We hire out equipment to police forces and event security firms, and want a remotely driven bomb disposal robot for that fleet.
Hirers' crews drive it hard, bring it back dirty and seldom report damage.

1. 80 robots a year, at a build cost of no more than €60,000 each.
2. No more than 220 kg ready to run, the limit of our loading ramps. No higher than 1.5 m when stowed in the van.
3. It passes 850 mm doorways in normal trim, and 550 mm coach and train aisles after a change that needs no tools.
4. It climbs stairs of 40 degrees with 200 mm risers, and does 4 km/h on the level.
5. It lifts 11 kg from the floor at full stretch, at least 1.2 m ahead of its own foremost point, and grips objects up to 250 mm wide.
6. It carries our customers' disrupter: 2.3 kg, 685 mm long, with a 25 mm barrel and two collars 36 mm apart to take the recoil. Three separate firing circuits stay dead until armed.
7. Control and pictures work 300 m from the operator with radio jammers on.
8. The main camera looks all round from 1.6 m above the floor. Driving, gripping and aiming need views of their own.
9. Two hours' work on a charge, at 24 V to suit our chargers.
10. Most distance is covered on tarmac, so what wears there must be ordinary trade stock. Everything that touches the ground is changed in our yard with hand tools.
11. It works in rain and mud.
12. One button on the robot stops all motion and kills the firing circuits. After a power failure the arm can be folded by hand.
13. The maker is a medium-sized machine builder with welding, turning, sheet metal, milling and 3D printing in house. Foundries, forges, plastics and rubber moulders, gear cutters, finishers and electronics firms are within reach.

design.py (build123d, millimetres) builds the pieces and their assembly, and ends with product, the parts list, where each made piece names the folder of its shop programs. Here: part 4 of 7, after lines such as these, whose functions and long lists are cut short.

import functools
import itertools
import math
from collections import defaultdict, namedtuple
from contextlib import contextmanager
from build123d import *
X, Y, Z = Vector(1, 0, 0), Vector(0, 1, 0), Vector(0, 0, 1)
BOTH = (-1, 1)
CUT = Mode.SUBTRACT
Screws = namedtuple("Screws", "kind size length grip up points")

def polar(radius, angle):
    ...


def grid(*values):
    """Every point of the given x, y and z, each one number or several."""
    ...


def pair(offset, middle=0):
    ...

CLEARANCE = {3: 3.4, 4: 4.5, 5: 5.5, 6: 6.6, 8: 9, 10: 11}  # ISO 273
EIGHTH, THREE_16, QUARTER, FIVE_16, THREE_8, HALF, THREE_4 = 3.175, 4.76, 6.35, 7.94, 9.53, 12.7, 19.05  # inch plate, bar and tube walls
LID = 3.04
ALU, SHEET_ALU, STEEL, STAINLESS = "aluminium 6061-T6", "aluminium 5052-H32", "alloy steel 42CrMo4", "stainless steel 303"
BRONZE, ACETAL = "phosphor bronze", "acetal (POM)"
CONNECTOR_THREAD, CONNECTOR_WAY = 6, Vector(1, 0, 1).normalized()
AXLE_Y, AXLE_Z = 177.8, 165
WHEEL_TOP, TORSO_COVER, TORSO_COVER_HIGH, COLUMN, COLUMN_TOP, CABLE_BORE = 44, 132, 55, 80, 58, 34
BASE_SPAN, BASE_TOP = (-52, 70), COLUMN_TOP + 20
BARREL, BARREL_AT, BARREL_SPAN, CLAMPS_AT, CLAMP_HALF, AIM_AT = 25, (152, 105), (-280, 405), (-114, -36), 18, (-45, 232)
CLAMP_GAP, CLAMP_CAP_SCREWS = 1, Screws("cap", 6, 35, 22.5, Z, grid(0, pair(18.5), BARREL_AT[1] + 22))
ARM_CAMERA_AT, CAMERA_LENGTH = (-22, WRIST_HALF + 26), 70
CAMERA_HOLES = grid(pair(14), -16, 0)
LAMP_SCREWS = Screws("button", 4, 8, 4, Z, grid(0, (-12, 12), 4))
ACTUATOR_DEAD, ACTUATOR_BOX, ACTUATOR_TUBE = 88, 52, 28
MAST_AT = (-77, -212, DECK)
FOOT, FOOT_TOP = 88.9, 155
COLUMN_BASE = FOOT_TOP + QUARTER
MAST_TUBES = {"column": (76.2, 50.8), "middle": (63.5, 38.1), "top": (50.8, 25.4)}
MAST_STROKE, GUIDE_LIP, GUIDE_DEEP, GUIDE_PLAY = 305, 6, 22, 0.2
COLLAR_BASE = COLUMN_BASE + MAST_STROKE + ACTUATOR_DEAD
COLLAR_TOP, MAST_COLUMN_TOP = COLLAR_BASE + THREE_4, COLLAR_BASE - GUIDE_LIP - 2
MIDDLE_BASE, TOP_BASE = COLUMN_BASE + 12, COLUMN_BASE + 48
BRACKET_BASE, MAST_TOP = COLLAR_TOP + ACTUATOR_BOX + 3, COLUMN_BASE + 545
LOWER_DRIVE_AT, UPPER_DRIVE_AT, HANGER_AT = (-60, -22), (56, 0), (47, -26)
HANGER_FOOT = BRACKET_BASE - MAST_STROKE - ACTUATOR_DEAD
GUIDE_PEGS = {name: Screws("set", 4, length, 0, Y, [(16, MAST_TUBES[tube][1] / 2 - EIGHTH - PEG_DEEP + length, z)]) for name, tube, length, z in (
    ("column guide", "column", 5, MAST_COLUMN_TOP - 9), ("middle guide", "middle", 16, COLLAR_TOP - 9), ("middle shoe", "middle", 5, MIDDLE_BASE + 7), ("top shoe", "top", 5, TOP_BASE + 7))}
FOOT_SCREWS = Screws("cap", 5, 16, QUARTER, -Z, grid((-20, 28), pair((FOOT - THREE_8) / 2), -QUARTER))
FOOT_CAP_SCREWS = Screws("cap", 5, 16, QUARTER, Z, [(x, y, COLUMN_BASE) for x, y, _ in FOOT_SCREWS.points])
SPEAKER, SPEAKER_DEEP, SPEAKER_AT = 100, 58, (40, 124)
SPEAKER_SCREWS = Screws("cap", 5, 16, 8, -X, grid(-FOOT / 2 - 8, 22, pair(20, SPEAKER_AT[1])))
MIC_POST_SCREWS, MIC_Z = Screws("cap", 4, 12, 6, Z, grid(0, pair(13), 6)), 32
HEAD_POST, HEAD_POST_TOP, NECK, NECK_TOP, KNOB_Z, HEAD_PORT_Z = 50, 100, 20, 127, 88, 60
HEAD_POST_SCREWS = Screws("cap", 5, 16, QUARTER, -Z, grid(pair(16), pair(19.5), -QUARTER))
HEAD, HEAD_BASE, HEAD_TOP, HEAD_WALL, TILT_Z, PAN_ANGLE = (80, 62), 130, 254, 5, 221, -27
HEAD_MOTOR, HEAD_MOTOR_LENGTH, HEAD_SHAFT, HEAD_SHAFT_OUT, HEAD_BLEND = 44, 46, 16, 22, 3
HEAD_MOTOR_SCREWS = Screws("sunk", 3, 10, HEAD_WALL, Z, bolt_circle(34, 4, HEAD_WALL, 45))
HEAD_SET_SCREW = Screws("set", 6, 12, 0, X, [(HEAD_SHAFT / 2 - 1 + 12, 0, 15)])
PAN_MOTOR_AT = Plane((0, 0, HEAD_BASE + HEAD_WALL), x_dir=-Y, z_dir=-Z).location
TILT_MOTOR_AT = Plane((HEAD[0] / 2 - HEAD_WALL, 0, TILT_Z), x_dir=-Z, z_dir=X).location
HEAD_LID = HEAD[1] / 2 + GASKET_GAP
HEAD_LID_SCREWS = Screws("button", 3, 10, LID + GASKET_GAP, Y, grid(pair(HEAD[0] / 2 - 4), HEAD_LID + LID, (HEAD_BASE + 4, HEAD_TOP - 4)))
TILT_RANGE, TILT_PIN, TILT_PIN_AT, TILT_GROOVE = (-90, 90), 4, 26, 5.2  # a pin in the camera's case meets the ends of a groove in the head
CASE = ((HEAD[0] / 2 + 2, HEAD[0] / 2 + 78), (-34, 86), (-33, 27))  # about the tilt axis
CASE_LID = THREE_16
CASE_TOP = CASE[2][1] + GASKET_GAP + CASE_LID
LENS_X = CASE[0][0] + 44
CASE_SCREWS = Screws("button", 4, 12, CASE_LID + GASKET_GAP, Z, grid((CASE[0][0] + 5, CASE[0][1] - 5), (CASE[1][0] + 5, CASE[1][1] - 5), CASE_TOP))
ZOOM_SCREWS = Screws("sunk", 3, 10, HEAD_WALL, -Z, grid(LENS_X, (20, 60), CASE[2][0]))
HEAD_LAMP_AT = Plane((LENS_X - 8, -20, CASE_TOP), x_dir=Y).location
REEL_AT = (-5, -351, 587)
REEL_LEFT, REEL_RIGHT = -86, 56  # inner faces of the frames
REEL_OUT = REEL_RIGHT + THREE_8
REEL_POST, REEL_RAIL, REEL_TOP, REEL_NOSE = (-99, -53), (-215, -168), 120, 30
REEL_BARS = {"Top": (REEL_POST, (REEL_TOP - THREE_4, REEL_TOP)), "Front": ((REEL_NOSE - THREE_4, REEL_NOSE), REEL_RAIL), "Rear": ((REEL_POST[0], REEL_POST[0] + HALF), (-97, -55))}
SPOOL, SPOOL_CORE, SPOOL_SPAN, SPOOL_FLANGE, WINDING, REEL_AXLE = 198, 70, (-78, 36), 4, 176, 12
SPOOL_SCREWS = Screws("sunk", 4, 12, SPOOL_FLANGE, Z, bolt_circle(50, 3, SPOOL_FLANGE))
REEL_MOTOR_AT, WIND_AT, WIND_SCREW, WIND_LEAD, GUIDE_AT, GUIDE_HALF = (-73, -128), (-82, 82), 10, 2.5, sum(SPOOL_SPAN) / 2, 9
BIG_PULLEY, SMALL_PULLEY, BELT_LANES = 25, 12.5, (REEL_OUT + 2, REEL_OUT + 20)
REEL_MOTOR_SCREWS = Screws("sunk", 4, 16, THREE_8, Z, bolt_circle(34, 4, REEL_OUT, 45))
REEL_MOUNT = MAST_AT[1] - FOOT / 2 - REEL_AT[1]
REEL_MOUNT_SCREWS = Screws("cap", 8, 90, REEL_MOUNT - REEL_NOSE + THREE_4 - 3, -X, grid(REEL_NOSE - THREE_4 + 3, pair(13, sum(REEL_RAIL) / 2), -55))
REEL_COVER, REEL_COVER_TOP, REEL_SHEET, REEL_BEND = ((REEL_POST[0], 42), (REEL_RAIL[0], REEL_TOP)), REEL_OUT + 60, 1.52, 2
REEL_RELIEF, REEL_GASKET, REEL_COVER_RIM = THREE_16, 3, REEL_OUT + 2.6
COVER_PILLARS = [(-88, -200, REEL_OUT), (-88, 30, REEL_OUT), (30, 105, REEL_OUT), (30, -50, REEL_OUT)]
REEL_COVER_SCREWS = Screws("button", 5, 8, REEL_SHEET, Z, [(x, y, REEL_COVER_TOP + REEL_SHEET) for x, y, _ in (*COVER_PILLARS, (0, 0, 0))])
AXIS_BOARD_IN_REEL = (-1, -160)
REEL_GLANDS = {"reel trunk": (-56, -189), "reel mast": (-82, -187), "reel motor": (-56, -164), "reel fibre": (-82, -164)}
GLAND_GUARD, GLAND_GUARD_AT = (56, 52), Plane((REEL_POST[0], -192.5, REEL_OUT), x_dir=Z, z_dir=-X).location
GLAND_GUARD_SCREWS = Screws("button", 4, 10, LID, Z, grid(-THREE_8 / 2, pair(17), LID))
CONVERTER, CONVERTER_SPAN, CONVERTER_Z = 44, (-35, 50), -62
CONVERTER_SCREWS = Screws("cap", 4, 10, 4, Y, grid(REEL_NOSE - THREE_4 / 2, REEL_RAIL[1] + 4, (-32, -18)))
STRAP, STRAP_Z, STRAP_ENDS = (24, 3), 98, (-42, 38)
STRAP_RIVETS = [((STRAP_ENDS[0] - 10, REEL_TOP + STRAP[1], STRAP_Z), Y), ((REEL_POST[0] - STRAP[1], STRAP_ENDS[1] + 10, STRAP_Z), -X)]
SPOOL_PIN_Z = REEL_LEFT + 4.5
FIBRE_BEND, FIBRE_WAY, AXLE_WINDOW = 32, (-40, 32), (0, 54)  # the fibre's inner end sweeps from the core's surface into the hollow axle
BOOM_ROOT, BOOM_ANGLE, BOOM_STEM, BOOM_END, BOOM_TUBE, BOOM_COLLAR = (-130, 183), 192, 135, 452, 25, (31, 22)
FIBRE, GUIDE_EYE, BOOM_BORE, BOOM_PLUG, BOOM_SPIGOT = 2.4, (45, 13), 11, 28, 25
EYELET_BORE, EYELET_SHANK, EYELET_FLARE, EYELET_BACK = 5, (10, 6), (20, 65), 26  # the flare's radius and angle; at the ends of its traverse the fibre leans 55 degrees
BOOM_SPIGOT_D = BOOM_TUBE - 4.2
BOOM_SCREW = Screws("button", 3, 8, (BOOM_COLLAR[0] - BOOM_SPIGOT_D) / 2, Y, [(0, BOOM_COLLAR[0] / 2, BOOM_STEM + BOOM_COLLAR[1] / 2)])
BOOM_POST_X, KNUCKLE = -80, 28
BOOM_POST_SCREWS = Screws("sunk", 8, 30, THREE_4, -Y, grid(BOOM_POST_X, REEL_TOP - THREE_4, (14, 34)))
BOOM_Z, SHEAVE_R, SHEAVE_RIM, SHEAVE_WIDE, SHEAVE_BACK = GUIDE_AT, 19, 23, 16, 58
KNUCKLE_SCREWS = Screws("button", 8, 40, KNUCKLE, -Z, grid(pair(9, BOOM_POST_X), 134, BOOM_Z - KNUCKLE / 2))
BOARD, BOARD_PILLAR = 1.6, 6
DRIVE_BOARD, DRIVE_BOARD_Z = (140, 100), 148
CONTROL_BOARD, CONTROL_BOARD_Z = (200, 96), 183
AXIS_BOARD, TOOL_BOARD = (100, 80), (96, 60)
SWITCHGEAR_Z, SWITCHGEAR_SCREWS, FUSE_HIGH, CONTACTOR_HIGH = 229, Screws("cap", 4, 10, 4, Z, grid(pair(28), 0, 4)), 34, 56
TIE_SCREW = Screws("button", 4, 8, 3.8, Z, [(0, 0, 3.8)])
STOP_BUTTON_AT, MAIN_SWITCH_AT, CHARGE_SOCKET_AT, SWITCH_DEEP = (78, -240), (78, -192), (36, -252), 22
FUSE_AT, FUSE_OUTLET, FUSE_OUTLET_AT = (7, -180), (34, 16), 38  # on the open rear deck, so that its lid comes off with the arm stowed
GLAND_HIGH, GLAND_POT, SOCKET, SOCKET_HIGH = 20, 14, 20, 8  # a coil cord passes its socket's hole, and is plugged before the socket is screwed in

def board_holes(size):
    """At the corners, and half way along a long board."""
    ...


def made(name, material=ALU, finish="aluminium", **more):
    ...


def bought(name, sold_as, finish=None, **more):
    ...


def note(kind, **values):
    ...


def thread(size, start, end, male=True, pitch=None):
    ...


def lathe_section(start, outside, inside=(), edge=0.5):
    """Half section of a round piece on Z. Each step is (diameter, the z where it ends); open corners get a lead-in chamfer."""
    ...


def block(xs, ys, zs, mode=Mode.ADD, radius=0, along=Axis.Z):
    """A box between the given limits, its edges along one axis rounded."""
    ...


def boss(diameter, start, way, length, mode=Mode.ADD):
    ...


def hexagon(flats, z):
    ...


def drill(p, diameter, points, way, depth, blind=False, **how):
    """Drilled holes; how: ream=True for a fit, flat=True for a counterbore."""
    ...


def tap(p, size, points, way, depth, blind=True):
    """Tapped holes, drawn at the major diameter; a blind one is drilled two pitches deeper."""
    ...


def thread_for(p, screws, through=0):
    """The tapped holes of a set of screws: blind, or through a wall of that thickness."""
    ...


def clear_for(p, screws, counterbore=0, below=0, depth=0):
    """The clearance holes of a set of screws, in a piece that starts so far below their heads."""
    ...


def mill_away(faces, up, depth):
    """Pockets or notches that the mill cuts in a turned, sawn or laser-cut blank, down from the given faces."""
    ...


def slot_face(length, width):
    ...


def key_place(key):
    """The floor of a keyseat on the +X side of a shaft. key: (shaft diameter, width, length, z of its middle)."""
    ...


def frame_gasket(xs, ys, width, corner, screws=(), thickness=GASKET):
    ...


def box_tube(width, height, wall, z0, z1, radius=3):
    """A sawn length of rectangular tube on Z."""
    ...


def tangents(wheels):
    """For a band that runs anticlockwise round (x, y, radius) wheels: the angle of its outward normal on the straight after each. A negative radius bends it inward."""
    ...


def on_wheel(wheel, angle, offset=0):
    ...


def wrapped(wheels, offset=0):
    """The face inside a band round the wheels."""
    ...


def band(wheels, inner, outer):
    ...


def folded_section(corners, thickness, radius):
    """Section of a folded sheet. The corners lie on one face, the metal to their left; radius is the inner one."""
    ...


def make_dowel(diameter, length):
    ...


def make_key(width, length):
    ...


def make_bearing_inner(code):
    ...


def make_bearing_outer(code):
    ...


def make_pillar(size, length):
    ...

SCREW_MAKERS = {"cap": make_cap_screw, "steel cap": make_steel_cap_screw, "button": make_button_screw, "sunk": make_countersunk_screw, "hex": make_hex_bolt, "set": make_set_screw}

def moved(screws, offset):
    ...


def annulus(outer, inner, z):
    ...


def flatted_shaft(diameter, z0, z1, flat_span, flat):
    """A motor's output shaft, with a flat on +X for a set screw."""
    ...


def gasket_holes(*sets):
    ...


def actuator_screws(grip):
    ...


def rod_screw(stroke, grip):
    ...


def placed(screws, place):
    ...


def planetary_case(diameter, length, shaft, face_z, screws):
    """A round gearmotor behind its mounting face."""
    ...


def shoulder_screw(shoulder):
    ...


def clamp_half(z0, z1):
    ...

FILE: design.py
@made("Tool clamp cap")
def make_tool_clamp_cap():
    with BuildPart() as p:
        clamp_half(BARREL_AT[1] + CLAMP_GAP / 2, CLAMP_CAP_SCREWS.points[0][2])
        clear_for(p, CLAMP_CAP_SCREWS, depth=CLAMP_CAP_SCREWS.grip - CLAMP_GAP)
    return p.part


@bought("Disrupter", "bomb squad disrupter, a sealed bought tool with mounting collars (outside only)", "stainless steel", grams=2300)
def make_disrupter():
    back, front = BARREL_SPAN
    behind, ahead = pair(CLAMP_HALF + 0.02, CLAMPS_AT[0])  # the rear clamp lies between two collars
    with BuildPart() as p:
        revolve(lathe_section(back, [(42, back + 62), (33, back + 120), (54, behind), (BARREL, ahead), (40, ahead + 14), (BARREL, front)], [(24, back + 5), (0, front)], 1.5), Axis.Z)
    return p.part


@bought("Arm camera", "sealed colour camera 12 V 2 W with lamp socket", "aluminium", grams=190)
def make_arm_camera():
    with BuildPart() as p:
        block(pair(20), pair(22), (-CAMERA_LENGTH, 0), radius=3)
        boss(20, (0, 0, 0), -Z, 3, CUT)
        tap(p, 4, CAMERA_HOLES, -Z, 10)
        tap(p, 4, grid(20, 0, (-50, -20)), -X, 9)
        tap(p, 4, [(q[1], 22, -CAMERA_LENGTH + 8) for q in LAMP_SCREWS.points], -Y, 6)
    return p.part


@bought("Lamp", "sealed spot lamp 12 V 5 W on a plug-in foot", "aluminium", grams=110)
def make_lamp():
    with BuildPart() as p:
        block((-6, 40), pair(18), (0, LAMP_SCREWS.grip), radius=3)
        block((22, 38), pair(6), (0, 14))
        add(Plane((8, 0, 31), z_dir=X).location * Solid.revolve(lathe_section(0, [(18, 10), (36, 20), (50, 66)], [(0, 62), (44, 66)], 3), 360, Axis.Z))
        clear_for(p, LAMP_SCREWS)
    return p.part


@bought("Coil cord {0}", lambda length: f"retractile coil cable with plugs, {length} long at rest", "black rubber", material="TPU", grams=lambda length: length // 2)
def make_coil_cord(length):
    with BuildPart() as p:
        turns = min(round(length / 5), 30)
        with BuildSketch(Plane.XZ):
            Polygon((4, length), (4, 0), *[(9 if k % 2 else 7, length * k / (2 * turns)) for k in range(2 * turns + 1)], align=None)
        revolve(axis=Axis.Z)
    return p.part


# ======== Mast
LOWER_DRIVE = Pos(*LOWER_DRIVE_AT, COLUMN_BASE) * Rot(0, 0, -90)
UPPER_DRIVE = Pos(*UPPER_DRIVE_AT, BRACKET_BASE) * Rot(0, 0, -90) * Rot(180, 0, 0)
REEL_IN_MAST = Pos(Vector(REEL_AT) - Vector(MAST_AT)) * Plane.YZ.location
FOOT_GLAND_AT, DRIVE_GLAND_AT = (FOOT / 2, 0, 95), (-22, -FOOT / 2, 125)


@made("Mast foot")
def make_mast_foot():
    with BuildPart() as p:
        box_tube(FOOT, FOOT, THREE_8, 0, FOOT_TOP)
        for screws in (FOOT_SCREWS, FOOT_CAP_SCREWS):
            thread_for(p, screws)
        for screws in (SPEAKER_SCREWS, placed(REEL_MOUNT_SCREWS, REEL_IN_MAST)):
            thread_for(p, screws, THREE_8)
        drill(p, 12, [(-FOOT / 2, 10, SPEAKER_AT[1])], X, THREE_8)
        drill(p, 4, [(FOOT / 2, -20, 4)], -X, THREE_8)  # lets rain out onto the deck, which is closed under the foot
        tap(p, 16, [FOOT_GLAND_AT], -X, THREE_8, False)
        tap(p, 16, [DRIVE_GLAND_AT], Y, THREE_8, False)
    return p.part


def peg_point(name, y):
    x, _, z = GUIDE_PEGS[name].points[0]
    return [(x, y, z)]


def peg_thread(p, name, tube):
    tap(p, 4, peg_point(name, MAST_TUBES[tube][1] / 2), -Y, EIGHTH, False)


def peg_hole(p, name, tube, blind):
    drill(p, 4.1, peg_point(name, MAST_TUBES[tube][1] / 2 - EIGHTH + 0.02), -Y, 3.2, blind)


def tube_window(tube, z0, z1):
    width, depth = MAST_TUBES[tube]
    block(pair(width / 2 + 0.1), pair(depth / 2 + 0.1), (z0, z1), CUT, 3)


@made("Foot cap")
def make_foot_cap():
    with BuildPart() as p:
        block(pair(FOOT / 2), pair(FOOT / 2), (FOOT_TOP, COLUMN_BASE), radius=3)
        block((LOWER_DRIVE_AT[0] - 20, 0), (-FOOT / 2, LOWER_DRIVE_AT[1] + 16), (FOOT_TOP, COLUMN_BASE), radius=3)
        tap(p, SOCKET, [(0, 0, COLUMN_BASE)], -Z, QUARTER, False)
        clear_for(p, FOOT_CAP_SCREWS)
        clear_for(p, placed(actuator_screws(QUARTER), LOWER_DRIVE))
    return p.part


@made("Mast column")
def make_mast_column():
    with BuildPart() as p:
        box_tube(*MAST_TUBES["column"], EIGHTH, COLUMN_BASE, MAST_COLUMN_TOP)
        peg_thread(p, "column guide", "column")
    return p.part


@made("Middle stage")
def make_middle_stage():
    with BuildPart() as p:
        box_tube(*MAST_TUBES["middle"], EIGHTH, MIDDLE_BASE, COLLAR_TOP)
        peg_thread(p, "middle shoe", "middle")
        drill(p, CLEARANCE[5], peg_point("middle guide", MAST_TUBES["middle"][1] / 2), -Y, EIGHTH)
    return p.part


@made("Top stage")
def make_top_stage():
    with BuildPart() as p:
        box_tube(*MAST_TUBES["top"], EIGHTH, TOP_BASE, MAST_TOP)
        peg_thread(p, "top shoe", "top")
    return p.part


def guide_ring(outer, inner, z):
    """Pressed into the mouth of the outer tube at z; the inner tube slides in it."""
    (width, depth), (inner_width, inner_depth) = MAST_TUBES[outer], MAST_TUBES[inner]
    with BuildPart() as p:
        block(pair(width / 2), pair(depth / 2), (z, z + GUIDE_LIP), radius=3)
        block(pair(width / 2 - EIGHTH + 0.02), pair(depth / 2 - EIGHTH + 0.02), (z - GUIDE_DEEP + GUIDE_LIP, z), radius=1)
        block(pair(inner_width / 2 + GUIDE_PLAY), pair(inner_depth / 2 + GUIDE_PLAY), (z - GUIDE_DEEP, z + GUIDE_LIP), CUT, 3.3)
        peg_hole(p, f"{outer} guide", outer, False)
    return p.part


def guide_shoe(outer, inner, z):
    """Pressed into the foot of the inner tube at z; it slides in the outer tube."""
    (width, depth), (inner_width, inner_depth) = MAST_TUBES[outer], MAST_TUBES[inner]
    with BuildPart() as p:
        block(pair(width / 2 - EIGHTH - GUIDE_PLAY), pair(depth / 2 - EIGHTH - GUIDE_PLAY), (z - 10, z), radius=1)
        block(pair(inner_width / 2 - EIGHTH + 0.02), pair(inner_depth / 2 - EIGHTH + 0.02), (z, z + 14), radius=1)
        block(pair(11), pair(inner_depth / 2), (z, z + 14), CUT)
        drill(p, 20, [(0, 0, z)], -Z, 10)
        peg_hole(p, f"{inner} shoe", inner, True)
    return p.part


@made("Column guide", ACETAL, "white plastic")
def make_column_guide():
    return guide_ring("column", "middle", MAST_COLUMN_TOP)


@made("Middle guide", ACETAL, "white plastic")
def make_middle_guide():
    return guide_ring("middle", "top", COLLAR_TOP)


@made("Middle shoe", ACETAL, "white plastic")
def make_middle_shoe():
    return guide_shoe("column", "middle", MIDDLE_BASE)


@made("Top shoe", ACETAL, "white plastic")
def make_top_shoe():
    return guide_shoe("middle", "top", TOP_BASE)


HANGER_SCREWS = [Screws("cap", 6, 30, THREE_4, Z, [(*HANGER_AT, COLLAR_TOP)]), Screws("cap", 6, 20, THREE_8, -Z, [(*HANGER_AT, HANGER_FOOT - THREE_8)])]


@made("Stage collar")
def make_stage_collar():
    with BuildPart() as p:
        extrude(Pos(0, 0, COLLAR_BASE) * wrapped([(*LOWER_DRIVE_AT, 13), (*HANGER_AT, 13), (42, 25, 5), (-38, 25, 5)]), THREE_4, dir=Z)
        tube_window("middle", COLLAR_BASE, COLLAR_TOP)
        extrude(Pos(UPPER_DRIVE_AT[0] + 20, UPPER_DRIVE_AT[1], COLLAR_BASE) * slot_face(ACTUATOR_TUBE + 42, ACTUATOR_TUBE + 2), THREE_4, dir=Z, mode=CUT)
        clear_for(p, placed(rod_screw(MAST_STROKE, THREE_4), LOWER_DRIVE))
        clear_for(p, HANGER_SCREWS[0])
        tap(p, 4, peg_point("middle guide", 30), -Y, 11, False)
    return p.part


@made("Hanger")
def make_hanger():
    with BuildPart() as p:
        boss(HALF, (*HANGER_AT, HANGER_FOOT), Z, COLLAR_BASE - HANGER_FOOT)
        for screws in HANGER_SCREWS:
            thread_for(p, screws)
    return p.part


@made("Hanger foot")
def make_hanger_foot():
    with BuildPart() as p:
        extrude(Pos(0, 0, HANGER_FOOT) * wrapped([(*UPPER_DRIVE_AT, 13), (*HANGER_AT, 8)]), THREE_8, dir=-Z)
        clear_for(p, placed(rod_screw(MAST_STROKE, THREE_8), UPPER_DRIVE))
        clear_for(p, HANGER_SCREWS[1])
    return p.part


@made("Stage bracket")
def make_stage_bracket():
    with BuildPart() as p:
        block((-33, UPPER_DRIVE_AT[0] + 20), pair(20), (BRACKET_BASE, BRACKET_BASE + QUARTER), radius=5)
        tube_window("top", BRACKET_BASE, BRACKET_BASE + QUARTER)
        clear_for(p, placed(actuator_screws(QUARTER), UPPER_DRIVE))
    return p.part


@made("Mast top plate")
def make_mast_top_plate():
    with BuildPart() as p:
        block(pair(55), pair(38), (-QUARTER, 0), radius=4)
        clear_for(p, HEAD_POST_SCREWS)
        tap(p, SOCKET, [(0, 0, 0)], -Z, QUARTER, False)
        drill(p, CLEARANCE[6], grid(pair(45), pair(28), 0), -Z, QUARTER)
    return p.part


@bought("Speaker", "weatherproof cabinet speaker 8 ohm 5 W", "black plastic", grams=420)
def make_speaker():
    front = Plane((-FOOT / 2 - SPEAKER_DEEP, *SPEAKER_AT), x_dir=Y + Z, z_dir=-X)
    with BuildPart() as p:
        with BuildSketch(front):
            RectangleRounded(SPEAKER, SPEAKER, 6)
        extrude(amount=-SPEAKER_DEEP)
        with BuildSketch(front):
            with GridLocations(6.5, 0, 13, 1):
                Rectangle(3, SPEAKER - 14)
        extrude(amount=-3, mode=CUT)
        with BuildSketch(front.offset(-10)):  # ribs along the upper side
            with Locations((0, -SPEAKER / 2)), GridLocations(8, 0, 10, 1):
                Rectangle(4, 3)
        extrude(amount=-24, mode=CUT)
        clear_for(p, SPEAKER_SCREWS, SPEAKER_DEEP - SPEAKER_SCREWS.grip)
    return p.part


@made("Microphone post")
def make_microphone_post():
    with BuildPart() as p:
        block(pair(12), pair(19), (0, MIC_POST_SCREWS.grip))
        block(pair(12), pair(6), (0, MIC_Z + 12))
        clear_for(p, MIC_POST_SCREWS)
        tap(p, 12, [(0, 6, MIC_Z)], -Y, 12, False)
    return p.part


MICROPHONE = "weatherproof microphone with foam windscreen, M12 stem"


@bought("Microphone", MICROPHONE, "zinc steel", grams=60)
def make_microphone():
    with BuildPart() as p:
        revolve(lathe_section(-16, [(12, 0), (17, 30), (44, 34), (17, 60)]), Axis.Z)
        thread(12, (0, 0, 0), (0, 0, -16))
    return p.part


@bought("Windscreen", MICROPHONE, "#c8743c foam", material="foam")
def make_windscreen():
    with BuildPart() as p:
        boss(50, (0, 0, 34), Z, 48)
        fillet(p.edges().filter_by(GeomType.CIRCLE).sort_by(Axis.Z)[-1], 22)
        fillet(p.edges().filter_by(GeomType.CIRCLE).sort_by(Axis.Z)[0], 6)
        boss(17, (0, 0, 34), Z, 26, CUT)
    return p.part


# ======== Camera head
@made("Head post")
def make_head_post():
    with BuildPart() as p:
        block(pair(HEAD_POST / 2), pair(HEAD_POST / 2), (0, HEAD_POST_TOP), radius=2)
        drill(p, NECK, [(0, 0, HEAD_POST_TOP)], -Z, HEAD_POST_TOP, ream=True)
        drill(p, 28, [(0, 0, 0)], Z, SOCKET_HIGH + 6, True)
        thread_for(p, HEAD_POST_SCREWS)
        tap(p, 8, [(-HEAD_POST / 2, 0, KNOB_Z)], X, 17, False)
        tap(p, 16, [(0, -HEAD_POST / 2, HEAD_PORT_Z)], Y, 20, False)
    return p.part


@bought("Clamp knob", "star knob 40 with M8 x 20 stud", "black plastic", material="PA6", grams=30)
def make_clamp_knob():
    with BuildPart() as p:
        revolve(lathe_section(0, [(8, 20), (18, 30), (42, 44)], edge=1), Axis.Z)
        with PolarLocations(25, 6):
            Hole(7)
        thread(8, (0, 0, 20), (0, 0, 0))
    return p.part


@made("Head neck")
def make_head_neck():
    with BuildPart() as p:
        revolve(lathe_section(KNOB_Z - 10, [(NECK - 0.05, HEAD_POST_TOP), (40, NECK_TOP)], [(10, HEAD_BASE + HEAD_WALL - HEAD_SHAFT_OUT), (HEAD_SHAFT, NECK_TOP)]), Axis.Z)
        tap(p, 6, [(0, -20, placed(HEAD_SET_SCREW, PAN_MOTOR_AT).points[0].Z)], Y, 14, False)
    return p.part


def head_motor_name(axis):
    return {"Pan": "hollow-shaft gear motor 24 V 5 W 600:1 with slip clutch and twelve-way slip ring", "Tilt": "hollow-shaft gear motor 24 V 5 W 900:1 with slip clutch"}[axis]


@bought("{0} gearmotor", head_motor_name, "zinc steel", grams=210)
def make_head_gearmotor(axis):
    with BuildPart() as p:
        revolve(lathe_section(-HEAD_MOTOR_LENGTH, [(HEAD_MOTOR, 0)], [(9, -20), (HEAD_SHAFT + 0.1, 0)]), Axis.Z)
        thread_for(p, HEAD_MOTOR_SCREWS)
    return p.part


@bought("{0} gearmotor output", head_motor_name, "steel", material="steel C45")
def make_head_gearmotor_output(axis):
    with BuildPart() as p:
        add(flatted_shaft(HEAD_SHAFT, -19.9, HEAD_SHAFT_OUT, (9, HEAD_SHAFT_OUT), HEAD_SHAFT / 2 - 1))
        Hole(4.5)
    return p.part


@made("Head box", finish="#dcd8d4 paint")
def make_head_box():
    (width, depth), wall = HEAD, HEAD_WALL
    swing = TILT_RANGE[1] - math.degrees((TILT_GROOVE - TILT_PIN) / 2 / TILT_PIN_AT)
    with BuildPart() as p:
        block(pair(width / 2), pair(depth / 2), (HEAD_BASE, HEAD_TOP), radius=4, along=Axis.Y)
        fillet(p.faces().sort_by(Axis.Y)[0].edges(), HEAD_BLEND)
        note("rounded", up=-Y, radius=HEAD_BLEND)
        block(pair(width / 2 - wall), (wall - depth / 2, depth / 2), (HEAD_BASE + wall, HEAD_TOP - 3), CUT, 8, Axis.Y)
        with BuildSketch(Plane.YZ.offset(width / 2)):
            SlotArc(Edge.make_three_point_arc(*(Vector(*polar(TILT_PIN_AT, angle)) + Y * TILT_Z for angle in (-swing, 0, swing))), TILT_GROOVE)
        extrude(amount=-2.5, mode=CUT)
        for place in (PAN_MOTOR_AT, TILT_MOTOR_AT):
            screws = placed(HEAD_MOTOR_SCREWS, place)
            clear_for(p, screws)
            drill(p, HEAD_SHAFT + 1, [place.position + screws.up * wall], -screws.up, wall)
        thread_for(p, HEAD_LID_SCREWS)
    return p.part


@made("Head lid", SHEET_ALU, "#dcd8d4 paint")
def make_head_lid():
    with BuildPart() as p:
        block(pair(HEAD[0] / 2), (HEAD_LID, HEAD_LID + LID), (HEAD_BASE, HEAD_TOP), radius=4, along=Axis.Y)
        clear_for(p, HEAD_LID_SCREWS, depth=LID)
    return p.part


@made("Camera case", finish="#dcd8d4 paint")
def make_camera_case():
    (x0, x1), (y0, y1), (z0, z1) = CASE
    with BuildPart() as p:
        block(*CASE, radius=3)
        block((x0 + 16, x1 - HEAD_WALL), (y0 + HEAD_WALL, y1 - HEAD_WALL), (z0 + HEAD_WALL, z1), CUT, 10)
        boss(40, (LENS_X, y1, 0), -Y, 2, CUT)
        boss(34, (LENS_X, y1, 0), -Y, HEAD_WALL + 0.5, CUT)
        drill(p, HEAD_SHAFT, [(x0, 0, 0)], X, 16, ream=True)
        drill(p, TILT_PIN - 0.02, [(x0, TILT_PIN_AT, 0)], X, 8, True, ream=True)
        tap(p, 6, [(placed(HEAD_SET_SCREW, TILT_MOTOR_AT).points[0].X, 0, z0)], Z, -z0 - 6, False)
        thread_for(p, CASE_SCREWS)
        clear_for(p, ZOOM_SCREWS)
    return p.part


@made("Camera lid", SHEET_ALU, "#dcd8d4 paint")
def make_camera_lid():
    with BuildPart() as p:
        block(*CASE[:2], (CASE_TOP - CASE_LID, CASE_TOP), radius=3)
        clear_for(p, CASE_SCREWS, depth=CASE_LID)
        thread_for(p, placed(LAMP_SCREWS, HEAD_LAMP_AT), CASE_LID)
        drill(p, 8, [HEAD_LAMP_AT.position], -Z, CASE_LID)
    return p.part


@made("Head gasket", "rubber EPDM", "black rubber")
def make_head_gasket():
    return frame_gasket(pair(HEAD[0] / 2), (HEAD_BASE, HEAD_TOP), HEAD_WALL, 8, [(HEAD_LID_SCREWS.size + 0.2, x, z) for x, _, z in HEAD_LID_SCREWS.points])


@made("Camera gasket", "rubber EPDM", "black rubber")
def make_camera_gasket():
    return frame_gasket(*CASE[:2], HEAD_WALL, 10, gasket_holes(CASE_SCREWS))


@bought("Zoom camera", "colour zoom block camera 12 V 4 W, 18 x optical and 12 x digital, with serial control", "black paint", grams=240)
def make_zoom_camera():
    with BuildPart() as p:
        block(pair(22, LENS_X), (10, 70), (CASE[2][0] + HEAD_WALL, 22))
        boss(32, (LENS_X, 70, 0), Y, 9)
        thread_for(p, ZOOM_SCREWS)
    return p.part


@bought("Window", "glass window 39.8 x 2", "clear", material="glass")
def make_window():
    with BuildPart() as p:
        boss(39.8, (0, 0, 0), -Z, 2)
    return p.part


# ======== Fibre reel
def bar_screws(bar, side):
    (x0, x1), (y0, y1) = REEL_BARS[bar]
    x, y = (x0 + x1) / 2, (y0 + y1) / 2
    spots = (pair(13, x), y) if x1 - x0 > y1 - y0 else (x, pair(13, y))
    return Screws("sunk", 5, 20, THREE_8, Z * side, grid(*spots, REEL_OUT if side > 0 else REEL_LEFT - THREE_8))


@made("{0} reel bar")
def make_reel_bar(bar):
    with BuildPart() as p:
        block(*REEL_BARS[bar], (REEL_LEFT, REEL_RIGHT))
        if bar == "Rear":
            mill_away([Plane((REEL_POST[0], -80, -42), x_dir=Z, z_dir=-X).location * slot_face(26, 13)], -X, HALF)
        for side in BOTH:
            thread_for(p, bar_screws(bar, side))
        if bar == "Top":
            clear_for(p, BOOM_POST_SCREWS)
        if bar == "Front":
            clear_for(p, REEL_MOUNT_SCREWS, 3)
            thread_for(p, CONVERTER_SCREWS)
    return p.part


def frame_holes(p, side):
    z = REEL_OUT if side > 0 else REEL_LEFT
    for bar in REEL_BARS:
        clear_for(p, bar_screws(bar, side))
    for centre, diameter in (((0, 0), REEL_AXLE + 4), (WIND_AT, WIND_SCREW + 4)):
        drill(p, diameter, [(*centre, z)], -Z, THREE_8, ream=True)


@made("Left reel frame")
def make_left_reel_frame():
    span = (REEL_LEFT - THREE_8, REEL_LEFT)
    with BuildPart() as p:
        block(REEL_POST, (REEL_RAIL[0], REEL_TOP), span, radius=3)
        block((REEL_POST[0], REEL_NOSE), REEL_RAIL, span, radius=3)
        extrude(Pos(-35, 0, span[0]) * slot_face(116, 46), THREE_8, dir=Z)
        frame_holes(p, -1)
    return p.part


@made("Right reel frame")
def make_right_reel_frame():
    with BuildPart() as p:
        block(*REEL_COVER, (REEL_RIGHT, REEL_OUT), radius=3)
        frame_holes(p, 1)
        drill(p, 12, [(*REEL_MOTOR_AT, REEL_OUT)], -Z, THREE_8)
        clear_for(p, moved(REEL_MOTOR_SCREWS, REEL_MOTOR_AT))
        tap(p, 5, COVER_PILLARS, -Z, THREE_8, False)
        tap(p, 3, [(AXIS_BOARD_IN_REEL[0] + y, AXIS_BOARD_IN_REEL[1] + x, REEL_OUT) for x, y, _ in board_holes(AXIS_BOARD)], -Z, THREE_8, False)
        tap(p, 16, [(*q, REEL_OUT) for q in REEL_GLANDS.values()], -Z, THREE_8, False)
        thread_for(p, placed(GLAND_GUARD_SCREWS, GLAND_GUARD_AT))
    return p.part


@made("Gland guard", SHEET_ALU)
def make_gland_guard():  # shields the reel's glands from behind
    with BuildPart() as p:
        block((-GLAND_GUARD[0], 0), pair(GLAND_GUARD[1] / 2), (0, LID), radius=3)
        clear_for(p, GLAND_GUARD_SCREWS)
    return p.part


@made("Reel mount")
def make_reel_mount():
    with BuildPart() as p:
        block((REEL_NOSE, REEL_MOUNT), REEL_RAIL, pair(22, REEL_MOUNT_SCREWS.points[0][2]))
        clear_for(p, REEL_MOUNT_SCREWS, below=THREE_4 - 3)
    return p.part


@made("Reel cover", SHEET_ALU)
def make_reel_cover():
    (x0, x1), (y0, y1) = REEL_COVER
    top, inset = REEL_COVER_TOP + REEL_SHEET, REEL_RELIEF
    with BuildPart() as p:
        extrude(Plane.XZ.offset(-y0 - inset) * folded_section([(x1, REEL_COVER_RIM), (x1, top), (x0, top), (x0, REEL_COVER_RIM)], REEL_SHEET, REEL_BEND), y1 - y0 - 2 * inset, dir=Y)
        extrude(Plane.YZ.offset(x0 + inset) * folded_section([(y1, REEL_COVER_RIM), (y1, top), (y0, top), (y0, REEL_COVER_RIM)], REEL_SHEET, REEL_BEND), x1 - x0 - 2 * inset, dir=X)
        clear_for(p, REEL_COVER_SCREWS)
        for point, up in STRAP_RIVETS:
            drill(p, 4.1, [Vector(point) - up * STRAP[1]], -up, REEL_SHEET)
    return p.part


@made("Cover corner")
def make_cover_corner():  # welded into a corner of the reel's cover, to close it
    with BuildPart() as p:
        block(pair(REEL_RELIEF / 2), pair(REEL_RELIEF / 2), (REEL_COVER_RIM, REEL_COVER_TOP + REEL_SHEET))
    return p.part


@made("Reel gasket", "rubber EPDM", "black rubber")
def make_reel_gasket():
    return frame_gasket(*REEL_COVER, 4, 3, thickness=REEL_GASKET)


SPOOL_ENDS = [Plane((0, 0, z), x_dir=X, z_dir=Z * s).location for z, s in zip(SPOOL_SPAN, BOTH)]


def fibre_slot(diameter, span, width):
    return Plane((-diameter / 2, 0, sum(span) / 2), x_dir=Z, z_dir=-X).location * slot_face(span[1] - span[0], width)


@made("Spool core", ACETAL, "#6a6c70 plastic")
def make_spool_core():
    with BuildSketch(Plane((-SPOOL_CORE / 2, FIBRE_BEND, FIBRE_WAY[0] + 6), x_dir=Z, z_dir=-X)) as turn:
        SlotArc(Edge.make_three_point_arc(*(polar(FIBRE_BEND, angle) for angle in (180, 225, 270))), 7.5)
    with BuildPart() as p:
        revolve(lathe_section(REEL_LEFT + 0.3, [(24, SPOOL_SPAN[0]), (SPOOL_CORE, SPOOL_SPAN[1]), (24, REEL_RIGHT - 0.3)], [(REEL_AXLE, REEL_RIGHT - 0.3)]), Axis.Z)
        mill_away([fibre_slot(SPOOL_CORE, FIBRE_WAY, 8)], -X, SPOOL_CORE / 2 - 4)
        mill_away(turn.sketch.faces(), -X, 8)
        for place in SPOOL_ENDS:
            thread_for(p, placed(SPOOL_SCREWS, place))
        drill(p, 4, [(0, 12, SPOOL_PIN_Z)], -Y, 24)
    return p.part


@made("Spool flange", ACETAL, "#6a6c70 plastic")
def make_spool_flange():
    with BuildPart() as p:
        extrude(annulus(SPOOL, 24.3, 0), SPOOL_FLANGE, dir=Z)
        clear_for(p, SPOOL_SCREWS)
    return p.part


@bought("Fibre winding", "365 m of tactical optical fibre cable, G.657 bend-insensitive, 2.4 mm, wound", "#e2531a plastic", material="TPU", grams=2200)
def make_fibre_winding():
    z0, z1 = SPOOL_SPAN
    turns = round((z1 - z0) / WIND_LEAD / 2)
    with BuildPart() as p:
        with BuildSketch(Plane.XZ):
            Polygon((SPOOL_CORE / 2, z1), (SPOOL_CORE / 2, z0), *[(WINDING / 2 - 1 + k % 2, z0 + (z1 - z0) * k / (2 * turns)) for k in range(2 * turns + 1)], align=None)
        revolve(axis=Axis.Z)
    return p.part


REEL_AXLE_END = BELT_LANES[1] + 19

@made("Reel axle", STAINLESS, "stainless steel")
def make_reel_axle():
    with BuildPart() as p:
        revolve(lathe_section(REEL_LEFT - THREE_8 - 1, [(REEL_AXLE - 0.04, REEL_AXLE_END)]), Axis.Z)
        mill_away([fibre_slot(REEL_AXLE, AXLE_WINDOW, 4)], -X, REEL_AXLE / 2 + 2)
        tap(p, 8, [(0, 0, REEL_AXLE_END)], -Z, 8)
        drill(p, 6.8, [(0, 0, REEL_AXLE_END)], -Z, REEL_AXLE_END - AXLE_WINDOW[1] + 2, True)
        drill(p, 3.98, [(0, REEL_AXLE / 2, SPOOL_PIN_Z)], -Y, REEL_AXLE, ream=True)
    return p.part


FIBRE_COUPLER = "single-channel fibre optic slip ring, M8 stem"


@bought("Fibre coupler", FIBRE_COUPLER, "stainless steel", material=STAINLESS)
def make_fibre_coupler():
    with BuildPart() as p:
        revolve(lathe_section(REEL_AXLE_END + 1, [(17, REEL_COVER_TOP)], [(12.1, REEL_AXLE_END + 7.1), (0, REEL_COVER_TOP)]), Axis.Z)
        thread_for(p, REEL_COVER_SCREWS._replace(points=REEL_COVER_SCREWS.points[-1:]))
    return p.part


@bought("Fibre coupler rotor", FIBRE_COUPLER, "stainless steel", material=STAINLESS)
def make_fibre_coupler_rotor():
    with BuildPart() as p:
        revolve(lathe_section(-6, [(8, 0), (12, 7)]), Axis.Z)
        thread(8, (0, 0, 0), (0, 0, -6))
    return p.part


@bought("Fibre converter", "sealed fibre optic converter 12 V 3 W for video, sound and CAN", "chrome", grams=260)
def make_fibre_converter():
    rear, front = CONVERTER_SPAN
    with BuildPart() as p:
        add(Plane((0, REEL_RAIL[1] + CONVERTER / 2 + 1, CONVERTER_Z), z_dir=X).location * Solid.revolve(lathe_section(rear, [(CONVERTER, rear + 14), (CONVERTER - 4, front - 14), (CONVERTER, front)], edge=2), 360, Axis.Z))
        block(REEL_BARS["Front"][0], (REEL_RAIL[1], REEL_RAIL[1] + CONVERTER_SCREWS.grip), (CONVERTER_Z - 14, -11), radius=3, along=Axis.Y)
        clear_for(p, CONVERTER_SCREWS)
    return p.part


@bought("Boom strap", "rubber strap 24 x 3, a chafe guard under the boom", "black rubber", material="rubber EPDM")
def make_boom_strap():
    width, thickness = STRAP
    x, y = REEL_POST[0] - thickness, REEL_TOP + thickness
    with BuildPart() as p:
        extrude(Pos(0, 0, STRAP_Z) * folded_section([(STRAP_ENDS[0], y), (x, y), (x, STRAP_ENDS[1])], thickness, 4), width / 2, both=True)
        for point, up in STRAP_RIVETS:
            drill(p, 4.1, [point], -up, thickness)
    return p.part


def pulley_screw(bore):
    return Screws("set", 4, 5, 0, X, [(bore / 2 - 0.02 + 5, 0, 14)])


@bought("Belt pulley {0}x{1}", "flanged timing pulley GT2, diameter {0}, bore {1}", "aluminium", material=ALU)
def make_belt_pulley(diameter, bore):
    with BuildPart() as p:
        revolve(lathe_section(0, [(diameter + 5, 1), (diameter, 10), (diameter + 5, 11), (22, 17.5)], [(bore, 17.5)], 0), Axis.Z)
        tap(p, 4, [(11, 0, 14)], -X, 12 - bore / 2, False)
    return p.part


def reel_belt(centre, radius):
    with BuildPart() as p:
        extrude(Pos(0, 0, 1.5) * band([(0, 0, radius), (*centre, SMALL_PULLEY)], 0, 1.5), 8, dir=Z)
    return p.part


@bought("Drum belt", "timing belt GT2, 416 long", "black rubber", material="rubber CR")
def make_drum_belt():
    return reel_belt(REEL_MOTOR_AT, BIG_PULLEY)


@bought("Level wind belt", "timing belt GT2, 312 long", "black rubber", material="rubber CR")
def make_level_wind_belt():
    return reel_belt(WIND_AT, SMALL_PULLEY)


REEL_MOTOR = "planetary gear motor 24 V 60 W 6:1 with slip clutch"
LEVEL_WIND = "self-reversing lead screw 10 x 2.5 with collars and guide nut"


@bought("Reel gearmotor", REEL_MOTOR, "zinc steel", grams=800)
def make_reel_gearmotor():
    return planetary_case(46, 112, 8, REEL_RIGHT, REEL_MOTOR_SCREWS)


@bought("Reel gearmotor output", REEL_MOTOR, "steel", material="steel C45")
def make_reel_gearmotor_output():
    with BuildPart() as p:
        revolve(lathe_section(REEL_RIGHT - 19.9, [(7.96, BELT_LANES[0] + 18)]), Axis.Z)
    return p.part


@bought("Level wind screw", LEVEL_WIND, "stainless steel", material="stainless steel 303")
def make_level_wind_screw():
    journal = WIND_SCREW - 0.04
    with BuildPart() as p:
        revolve(lathe_section(REEL_LEFT - THREE_8, [(journal, REEL_LEFT + 0.2), (16, SPOOL_SPAN[0]), (journal, SPOOL_SPAN[1]), (16, REEL_RIGHT - 0.2), (journal, BELT_LANES[1] + 18)], edge=0), Axis.Z)
    return p.part


GUIDE_MOUTH = Vector(WIND_AT[0] + GUIDE_EYE[0], REEL_BARS["Top"][1][0] - 0.1, GUIDE_AT)


@bought("Level wind guide", LEVEL_WIND, "aluminium", material=ALU)
def make_level_wind_guide():
    top = GUIDE_MOUTH.Y - WIND_AT[1]
    with BuildPart() as p:
        block((-17, 9), (-14, top), pair(GUIDE_HALF, GUIDE_AT), radius=3)
        block((0, GUIDE_EYE[0] + 8), (GUIDE_EYE[1], top), pair(7, GUIDE_AT), radius=3, along=Axis.Y)
        Hole(WIND_SCREW / 2)
        boss(EYELET_SHANK[0], (*GUIDE_EYE, GUIDE_AT), Y, top, CUT)
    return p.part


@bought("Fibre eyelet", "polished ceramic trumpet eyelet, bore 5, flare radius 20, shank 10", "white plastic", grams=14)
def make_fibre_eyelet():  # two face each other and take up the level wind's traverse, so that the fibre meets the sheave in its plane
    (shank, length), (radius, angle), throat = EYELET_SHANK, EYELET_FLARE, EYELET_BORE / 2
    lip = Vector(throat + radius, 0) + Vector(*polar(radius, 180 - angle))
    with BuildPart() as p:
        with BuildSketch(Plane.XZ) as half:
            with BuildLine():
                TangentArc((throat, 0), lip, tangent=(0, 1))
                Polyline(lip, lip - (0, 3), (shank / 2 + 2, 5), (shank / 2 + 2, 0), (shank / 2 - 0.03, 0), (shank / 2 - 0.03, -length), (throat, -length), (throat, 0))
            make_face()
            fillet(half.vertices().group_by(Axis.Y)[0].sort_by(Axis.X)[0], 2)
        revolve(axis=Axis.Z)
    return p.part


@made("Boom post")
def make_boom_post():
    with BuildPart() as p:
        block(pair(19, BOOM_POST_X), (REEL_TOP, 150), (BOOM_Z + KNUCKLE / 2, 42))
        thread_for(p, BOOM_POST_SCREWS)
        thread_for(p, KNUCKLE_SCREWS)
    return p.part


BOOM = Plane((*BOOM_ROOT, BOOM_Z), x_dir=Z, z_dir=polar(1, BOOM_ANGLE)).location
SHEAVE_AT = (BOOM * Pos(0, 0, -SHEAVE_BACK)).position + Vector(*polar(SHEAVE_R + FIBRE / 2 + 0.3, BOOM_ANGLE + 90))
SHEAVE_SEAT = SHEAVE_AT + Z * (SHEAVE_WIDE / 2 + 0.2)
FIBRE_WHEEL = (SHEAVE_AT.X, SHEAVE_AT.Y, SHEAVE_R + FIBRE / 2 + 0.3)
ENTRY_ANGLE = tangents([(GUIDE_MOUTH.X, GUIDE_MOUTH.Y, 0), FIBRE_WHEEL])[0]
SHEAVE_ENTRY = Plane(on_wheel(FIBRE_WHEEL, ENTRY_ANGLE) + Z * BOOM_Z, x_dir=polar(1, ENTRY_ANGLE), z_dir=polar(1, ENTRY_ANGLE - 90)).offset(EYELET_BACK)


@made("Boom knuckle", finish="white paint")
def make_boom_knuckle():
    mouth = [(BOOM * Pos(0, y, 0)).position for y in (15, -15)]
    foot = [SHEAVE_ENTRY.from_local_coords((x, 0, 0)) for x in (-13, 9)]
    inward, rising = -Vector(*polar(1, BOOM_ANGLE)), -SHEAVE_ENTRY.z_dir
    crown = foot[1] + rising * ((mouth[0] - foot[1]).cross(inward).Z / rising.cross(inward).Z)
    with BuildPart() as p:
        with BuildSketch(Plane.XY.offset(BOOM_Z)) as outline:  # it closes round the sheave 1 off its flanges, and so keeps the fibre in the groove
            corners = [(-100, 124), (-62, 124), (-62, 146), *[(q.X, q.Y) for q in (*foot, crown, *mouth)], (-100, 160)]
            Polygon(*corners, align=None)
            for corner, radius in zip(corners, (3, 3, 7, 7, 1, 29, 3, 3, 10)):
                fillet(outline.vertices().sort_by_distance(corner)[0], radius)
        extrude(amount=KNUCKLE / 2, both=True)
        boss(2 * SHEAVE_RIM + 2, SHEAVE_SEAT, -Z, KNUCKLE, CUT)
        tap(p, 6, [SHEAVE_SEAT], Z, BOOM_Z + KNUCKLE / 2 - SHEAVE_SEAT.Z, False)
        clear_for(p, KNUCKLE_SCREWS)
        drill(p, 20, [BOOM.position], inward, BOOM_PLUG + 1, True)
        drill(p, BOOM_BORE, [BOOM.position], inward, SHEAVE_BACK - 6, True)
        drill(p, EYELET_SHANK[0], [SHEAVE_ENTRY.origin], rising, EYELET_BACK - 4, True)
    return p.part


@made("Boom sheave", ACETAL, "white plastic")
def make_boom_sheave():  # turns the bend-insensitive fibre into the boom on a radius of 20
    half = SHEAVE_WIDE / 2
    with BuildPart() as p:
        revolve(lathe_section(-half, [(2 * SHEAVE_RIM, 3 - half), (2 * SHEAVE_R, half - 3), (2 * SHEAVE_RIM, half)]), Axis.Z)
        drill(p, 8.1, [(0, 0, half)], -Z, SHEAVE_WIDE)
    return p.part


@bought("Sheave pin", "shoulder screw, shoulder 8 x 16.4, M6", "stainless steel", material="stainless steel 303")
def make_sheave_pin():
    return shoulder_screw(SHEAVE_WIDE + 0.4)


@made("Boom stem", finish="black paint")
def make_boom_stem():
    end = BOOM_STEM + BOOM_SPIGOT
    with BuildPart() as p:
        revolve(lathe_section(-BOOM_PLUG, [(19.9, 0), (23, BOOM_STEM), (BOOM_SPIGOT_D, end)]), Axis.Z)
        for z, way in ((-BOOM_PLUG, Z), (end, -Z)):  # the fibre's way
            drill(p, BOOM_BORE, [(0, 0, z)], way, (end + BOOM_PLUG) / 2)
        thread_for(p, BOOM_SCREW, 6)
    return p.part


@made("Boom tube", finish="white paint")
def make_boom_tube():
    with BuildPart() as p:
        extrude(annulus(BOOM_TUBE, BOOM_TUBE - 4, BOOM_STEM), BOOM_END - BOOM_STEM, dir=Z)
        note("sawn", axis="Z", centre=[0, 0, 0], span=(BOOM_STEM, BOOM_END), section={"type": "tube", "d": BOOM_TUBE, "wall": 2})
        clear_for(p, BOOM_SCREW, below=(BOOM_COLLAR[0] - BOOM_TUBE) / 2, depth=3)
    return p.part


@made("Boom collar", ACETAL, "white plastic")
def make_boom_collar():
    end = BOOM_STEM + BOOM_COLLAR[1]
    with BuildPart() as p:
        revolve(lathe_section(BOOM_STEM, [(BOOM_COLLAR[0], end)], [(BOOM_TUBE - 0.08, end)], 1), Axis.Z)
        clear_for(p, BOOM_SCREW, depth=4)
    return p.part


@bought("Boom ball", "plastic ball fairlead 44 with ceramic eye", "white plastic", material="PA6")
def make_boom_ball():
    with BuildPart() as p:
        with Locations((0, 0, 8)):
            Sphere(22)
        boss(BOOM_TUBE + 0.1, (0, 0, 0), -Z, 20, CUT)
        Hole(BOOM_BORE / 2)
    return p.part


# ======== Electrics
def bare_board(size):
    with BuildPart() as p:
        block(pair(size[0] / 2), pair(size[1] / 2), (0, BOARD))
        with Locations(*board_holes(size)):
            Hole(1.6)
    return p.part


@made("Drive board", "FR4", "green")
def make_drive_board():
    return bare_board(DRIVE_BOARD)


@made("Control board", "FR4", "green")
def make_control_board():
    return bare_board(CONTROL_BOARD)


@made("Axis board", "FR4", "green")
def make_axis_board():
    return bare_board(AXIS_BOARD)


@made("Tool board", "FR4", "green")
def make_tool_board():
    return bare_board(TOOL_BOARD)


def gland_body(size, bore, neck):
    with BuildPart() as p:
        revolve(lathe_section(-CONNECTOR_THREAD, [(size, GLAND_HIGH)]), Axis.Z)
        for z, height in ((0, 3.5), (6, 10)):
            extrude(hexagon(size + 3, z), height)
        boss(size - 4, (0, 0, -CONNECTOR_THREAD), Z, CONNECTOR_THREAD + GLAND_HIGH - neck, CUT)
        Hole(bore / 2)
        thread(size, (0, 0, 0), (0, 0, -CONNECTOR_THREAD))
    return p.part


@bought("Gland {0} mm", "nickel-plated cable gland M16 x 1.5, short thread, closed to {0} mm", "zinc steel", material="brass C360", grams=18)
def make_gland(bore):  # for one round jacket
    return gland_body(16, bore, 6)


@bought("Barrier gland M{0}x{1}", "nickel-plated barrier cable gland M{0} x 1.5, short thread, its pot filled with resin between and round the wires of a {1} mm bundle", "zinc steel", material="brass C360")
def make_barrier_gland(size, bore):  # for single wires, between which no rubber seals
    return gland_body(size, bore, GLAND_POT)


@bought("Cord socket", "sealed twelve-way panel socket, M20 thread", "zinc steel", material="brass C360")
def make_cord_socket():
    with BuildPart() as p:
        extrude(hexagon(23, 0), SOCKET_HIGH)
        boss(SOCKET, (0, 0, 0), -Z, QUARTER)
        thread(SOCKET, (0, 0, 0), (0, 0, -QUARTER))
    return p.part


@bought("Torso grommet", "rubber sleeve grommet for a 34 mm hole, neck 9", "black rubber", material="rubber EPDM", flexible=True)
def make_torso_grommet():  # its cone sheds water, and the trunk is potted in its neck with sealant
    lip, r = COLUMN_TOP + 4, CABLE_BORE / 2
    with BuildPart() as p:
        with BuildSketch(Plane.XZ):
            Polygon((r - 2, lip - 2), (r + 1.5, lip - 2), (r + 1.5, lip), (r, lip), (r, BASE_TOP), (r + 4, BASE_TOP), (r + 4, BASE_TOP + 1.5),
                    (7, BASE_TOP + 5), (4.5, BASE_TOP + 5), (4.5, BASE_TOP + 2), (r - 2, BASE_TOP - 1), align=None)
        revolve(axis=Axis.Z)
    return p.part


@bought("Tie mount", "screw-down cable tie saddle", "white plastic", material="PA6")
def make_tie_mount():
    with BuildPart() as p:
        block((-6, 16), pair(6), (0, TIE_SCREW.grip), radius=2)
        block((6, 16), pair(3), (0, 6))
        block((8, 14), pair(3), (TIE_SCREW.grip, 5), CUT)
        clear_for(p, TIE_SCREW)
    return p.part


def switchgear(height):
    with BuildPart() as p:
        block(pair(34), pair(7), (0, SWITCHGEAR_SCREWS.grip), radius=3)
        block(pair(21), (-7, 50), (0, height), radius=4)
        clear_for(p, SWITCHGEAR_SCREWS)
    return p.part


@bought("Contactor", "sealed DC contactor 150 A, coil 24 V 3 W, with outputs fused at 60, 60 and 40 A and a minus bar", "black plastic", grams=320)
def make_contactor():
    return switchgear(CONTACTOR_HIGH)


@bought("Main fuse", "sealed panel fuse box with gasket, snap lid and rear terminals: a 125 A MIDI fuse and branch fuses of 5 and 10 A", "black plastic", grams=140)
def make_main_fuse():
    with BuildPart() as p:
        add(switchgear(FUSE_HIGH))
        block(pair(22.5), (-8.5, 51.5), (FUSE_HIGH - 9, FUSE_HIGH), radius=5.5)
        block(pair(FUSE_OUTLET[0] / 2), pair(FUSE_OUTLET[1] / 2, FUSE_OUTLET_AT), (-QUARTER, 0), radius=3.5)
    return p.part


def panel_switch(knob):
    with BuildPart() as p:
        revolve(lathe_section(-SWITCH_DEEP, [(15, -9), (20, 0), (28, 8), (14, 14), *knob], edge=1), Axis.Z)
        thread(20, (0, 0, 0), (0, 0, -9))
    return p.part


@bought("Stop button", "sealed latching stop button, normally closed, 24 V 3 A, M20", "#c4202a plastic", grams=45)
def make_stop_button():
    return panel_switch([(36, 26)])


@bought("Main switch", "sealed rotary main switch 24 V 10 A, M20", "black plastic", grams=45)
def make_main_switch():
    return panel_switch([(22, 28)])


@bought("Charge socket", "sealed two-pole panel socket 24 V 16 A with screw cap, M20", "zinc steel", grams=50)
def make_charge_socket():
    return panel_switch([(26, 30)])


# ======== Assembly: where each copy stands, what it moves with, and the way it comes in
PLACES, BODIES, WHERE = defaultdict(list), defaultdict(list, hull=[]), {}
JOINS, JOINTS, COUPLES, DRIVES, STOPS, LOOPS, SPRINGS, HARNESSES = [], [], [], [], [], [], [], []
STEPS = [[]]
FLIP = Rot(180, 0, 0)
ACROSS = Plane.YZ.location  # X forward, Y up, Z to the right


def rounded(vector):
    return [round(v, 4) + 0.0 for v in vector]


def facing(point, up, x=None):
    return Plane(point, x_dir=x, z_dir=up).location


def join(a, b, how):
    JOINS.append([a, b, how])


def drive(joint, by, rated, peak, speed, brake=True):
    DRIVES.append({"joint": joint, "by": list(by), "rated": rated, "peak": peak, "speed": speed, "brake": brake})


def couple(follows, driver, between, **how):
    COUPLES.append({"follows": follows, "drive": driver, "between": list(between), **how})


class Station:
    """A frame on one body. Places, points and ways are given in that frame; a way in is one move or a list of them, from the place outward."""

    def __init__(self, frame, body):
        self.frame, self.body = frame, body

    def at(self, place):
        return Station(self.frame * place, self.body)

    def on(self, body):
        return Station(self.frame, body)

    def point(self, *point):
        return rounded((self.frame * Pos(Vector(*point))).position)

    def way(self, way):
        return (self.frame * Pos(Vector(way))).position - self.frame.position

    def place(self, part, place=Location()):
        PLACES[part.label].append(self.frame * place)
        copy = f"{part.label}-{len(PLACES[part.label])}"
        BODIES[self.body].append(copy)
        WHERE[copy] = self.at(place)
        return copy

    def step(self, copies, way):
        if isinstance(way, str):
            how = {"in_place": way}
        elif isinstance(way, list):
            how = {"path": [rounded(self.way(move)) for move in way]}
        else:
            how = {} if way is None else {"from": rounded(self.way(way).normalized()), "travel": round(way.length)}
        STEPS[-1].append({"put": list(copies), **how})
        return copies

    def put(self, part, way, place=Location()):
        return self.step([self.place(part, place)], way)[0]

    def unit(self, fixed, moving, body, way, place=Location()):
        """A bought unit: its fixed part on this body, its moving part on another."""
        return self.step([self.place(fixed, place), self.on(body).place(moving, place)], way)

    def bearing(self, code, shaft_body, z, way):
        return self.unit(make_bearing_outer(code), make_bearing_inner(code), shaft_body, way, Pos(0, 0, z))

    def screw(self, *sets, then=None):
        copies = []
        for screws in sets:
            part = SCREW_MAKERS[screws.kind](screws.size, screws.length)
            out = screws.up * (screws.length + 15)
            copies += self.step([self.place(part, facing(q, screws.up)) for q in screws.points], [out, then] if then else out)
        return copies

    def washers(self, part, *sets):
        for screws in sets:
            self.step([self.place(part, facing(q, -screws.up)) for q in screws.points], screws.up * 10)

    def dowel(self, dowels, into):
        part = make_dowel(dowels.size, dowels.length)
        for copy in self.step([self.place(part, facing(q, -dowels.up)) for q in dowels.points], dowels.up * (dowels.length + 5)):
            join(copy, into, "press")

    def key(self, key, way=X * 12):
        return self.put(make_key(*key[1:3]), way, key_place(key))

    def pillars(self, size, length, points, up):
        return self.step([self.place(make_pillar(size, length), facing(q, up)) for q in points], up * 15)

    @contextmanager
    def group(self, name, way):
        """What is put inside is built on the bench, and then comes in as one."""
        STEPS.append([])
        yield
        steps = STEPS.pop()
        STEPS[-1].append({"group": name, "steps": steps})
        self.step(["@" + name], way)

    def joint(self, name, moves, limits=None, kind="hinge", axis=Z):
        """A joint on this frame's axis; gives the same frame on the body that moves."""
        JOINTS.append({"name": name, "type": kind, "on": self.body, "moves": moves, "at": self.point(0, 0, 0), "axis": rounded(self.way(axis)),
                       **({"range": list(limits)} if limits else {})})
        return self.on(moves)


HULL = Station(Location(), "hull")


# Front right and rear left are alike, turned half round; so are the other two, which are upside down.
ENDS = {"front": HULL.at(Pos(0, AXLE_Y, AXLE_Z) * ACROSS), "rear": HULL.at(Rot(0, 0, 180) * Pos(0, AXLE_Y, AXLE_Z) * ACROSS)}
DRIVEN_SIDE, CHAINED_SIDE = {"front": "right", "rear": "left"}, {"front": "left", "rear": "right"}
CORNERS = {(end, side): ENDS[end] if side == DRIVEN_SIDE[end] else ENDS[end].at(FLIP) for end in ENDS for side in (DRIVEN_SIDE[end], CHAINED_SIDE[end])}
SIDES = {"left": -1, "right": 1}
SWING_RANGE = {"front": (-90, 50), "rear": (-90, 46)}  # upward, the cross rod and the end wheels come up to the hull and the mast
LEVER_ANGLE = {("front", "left"): 80, ("rear", "left"): 170, ("front", "right"): 40, ("rear", "right"): 250}
FOUND = {}  # copies that a later step joins or couples to


def upward(station, height=260):
    return Y * math.copysign(height, station.way(Y).Z)


def keyed_axle(end, side):
    """A half axle's frame, turned so that each pulley has a groove at the bottom."""
    return CORNERS[end, side].on(f"{end} {side} axle").at(Rot(0, 0, 180 * (side == CHAINED_SIDE[end])))
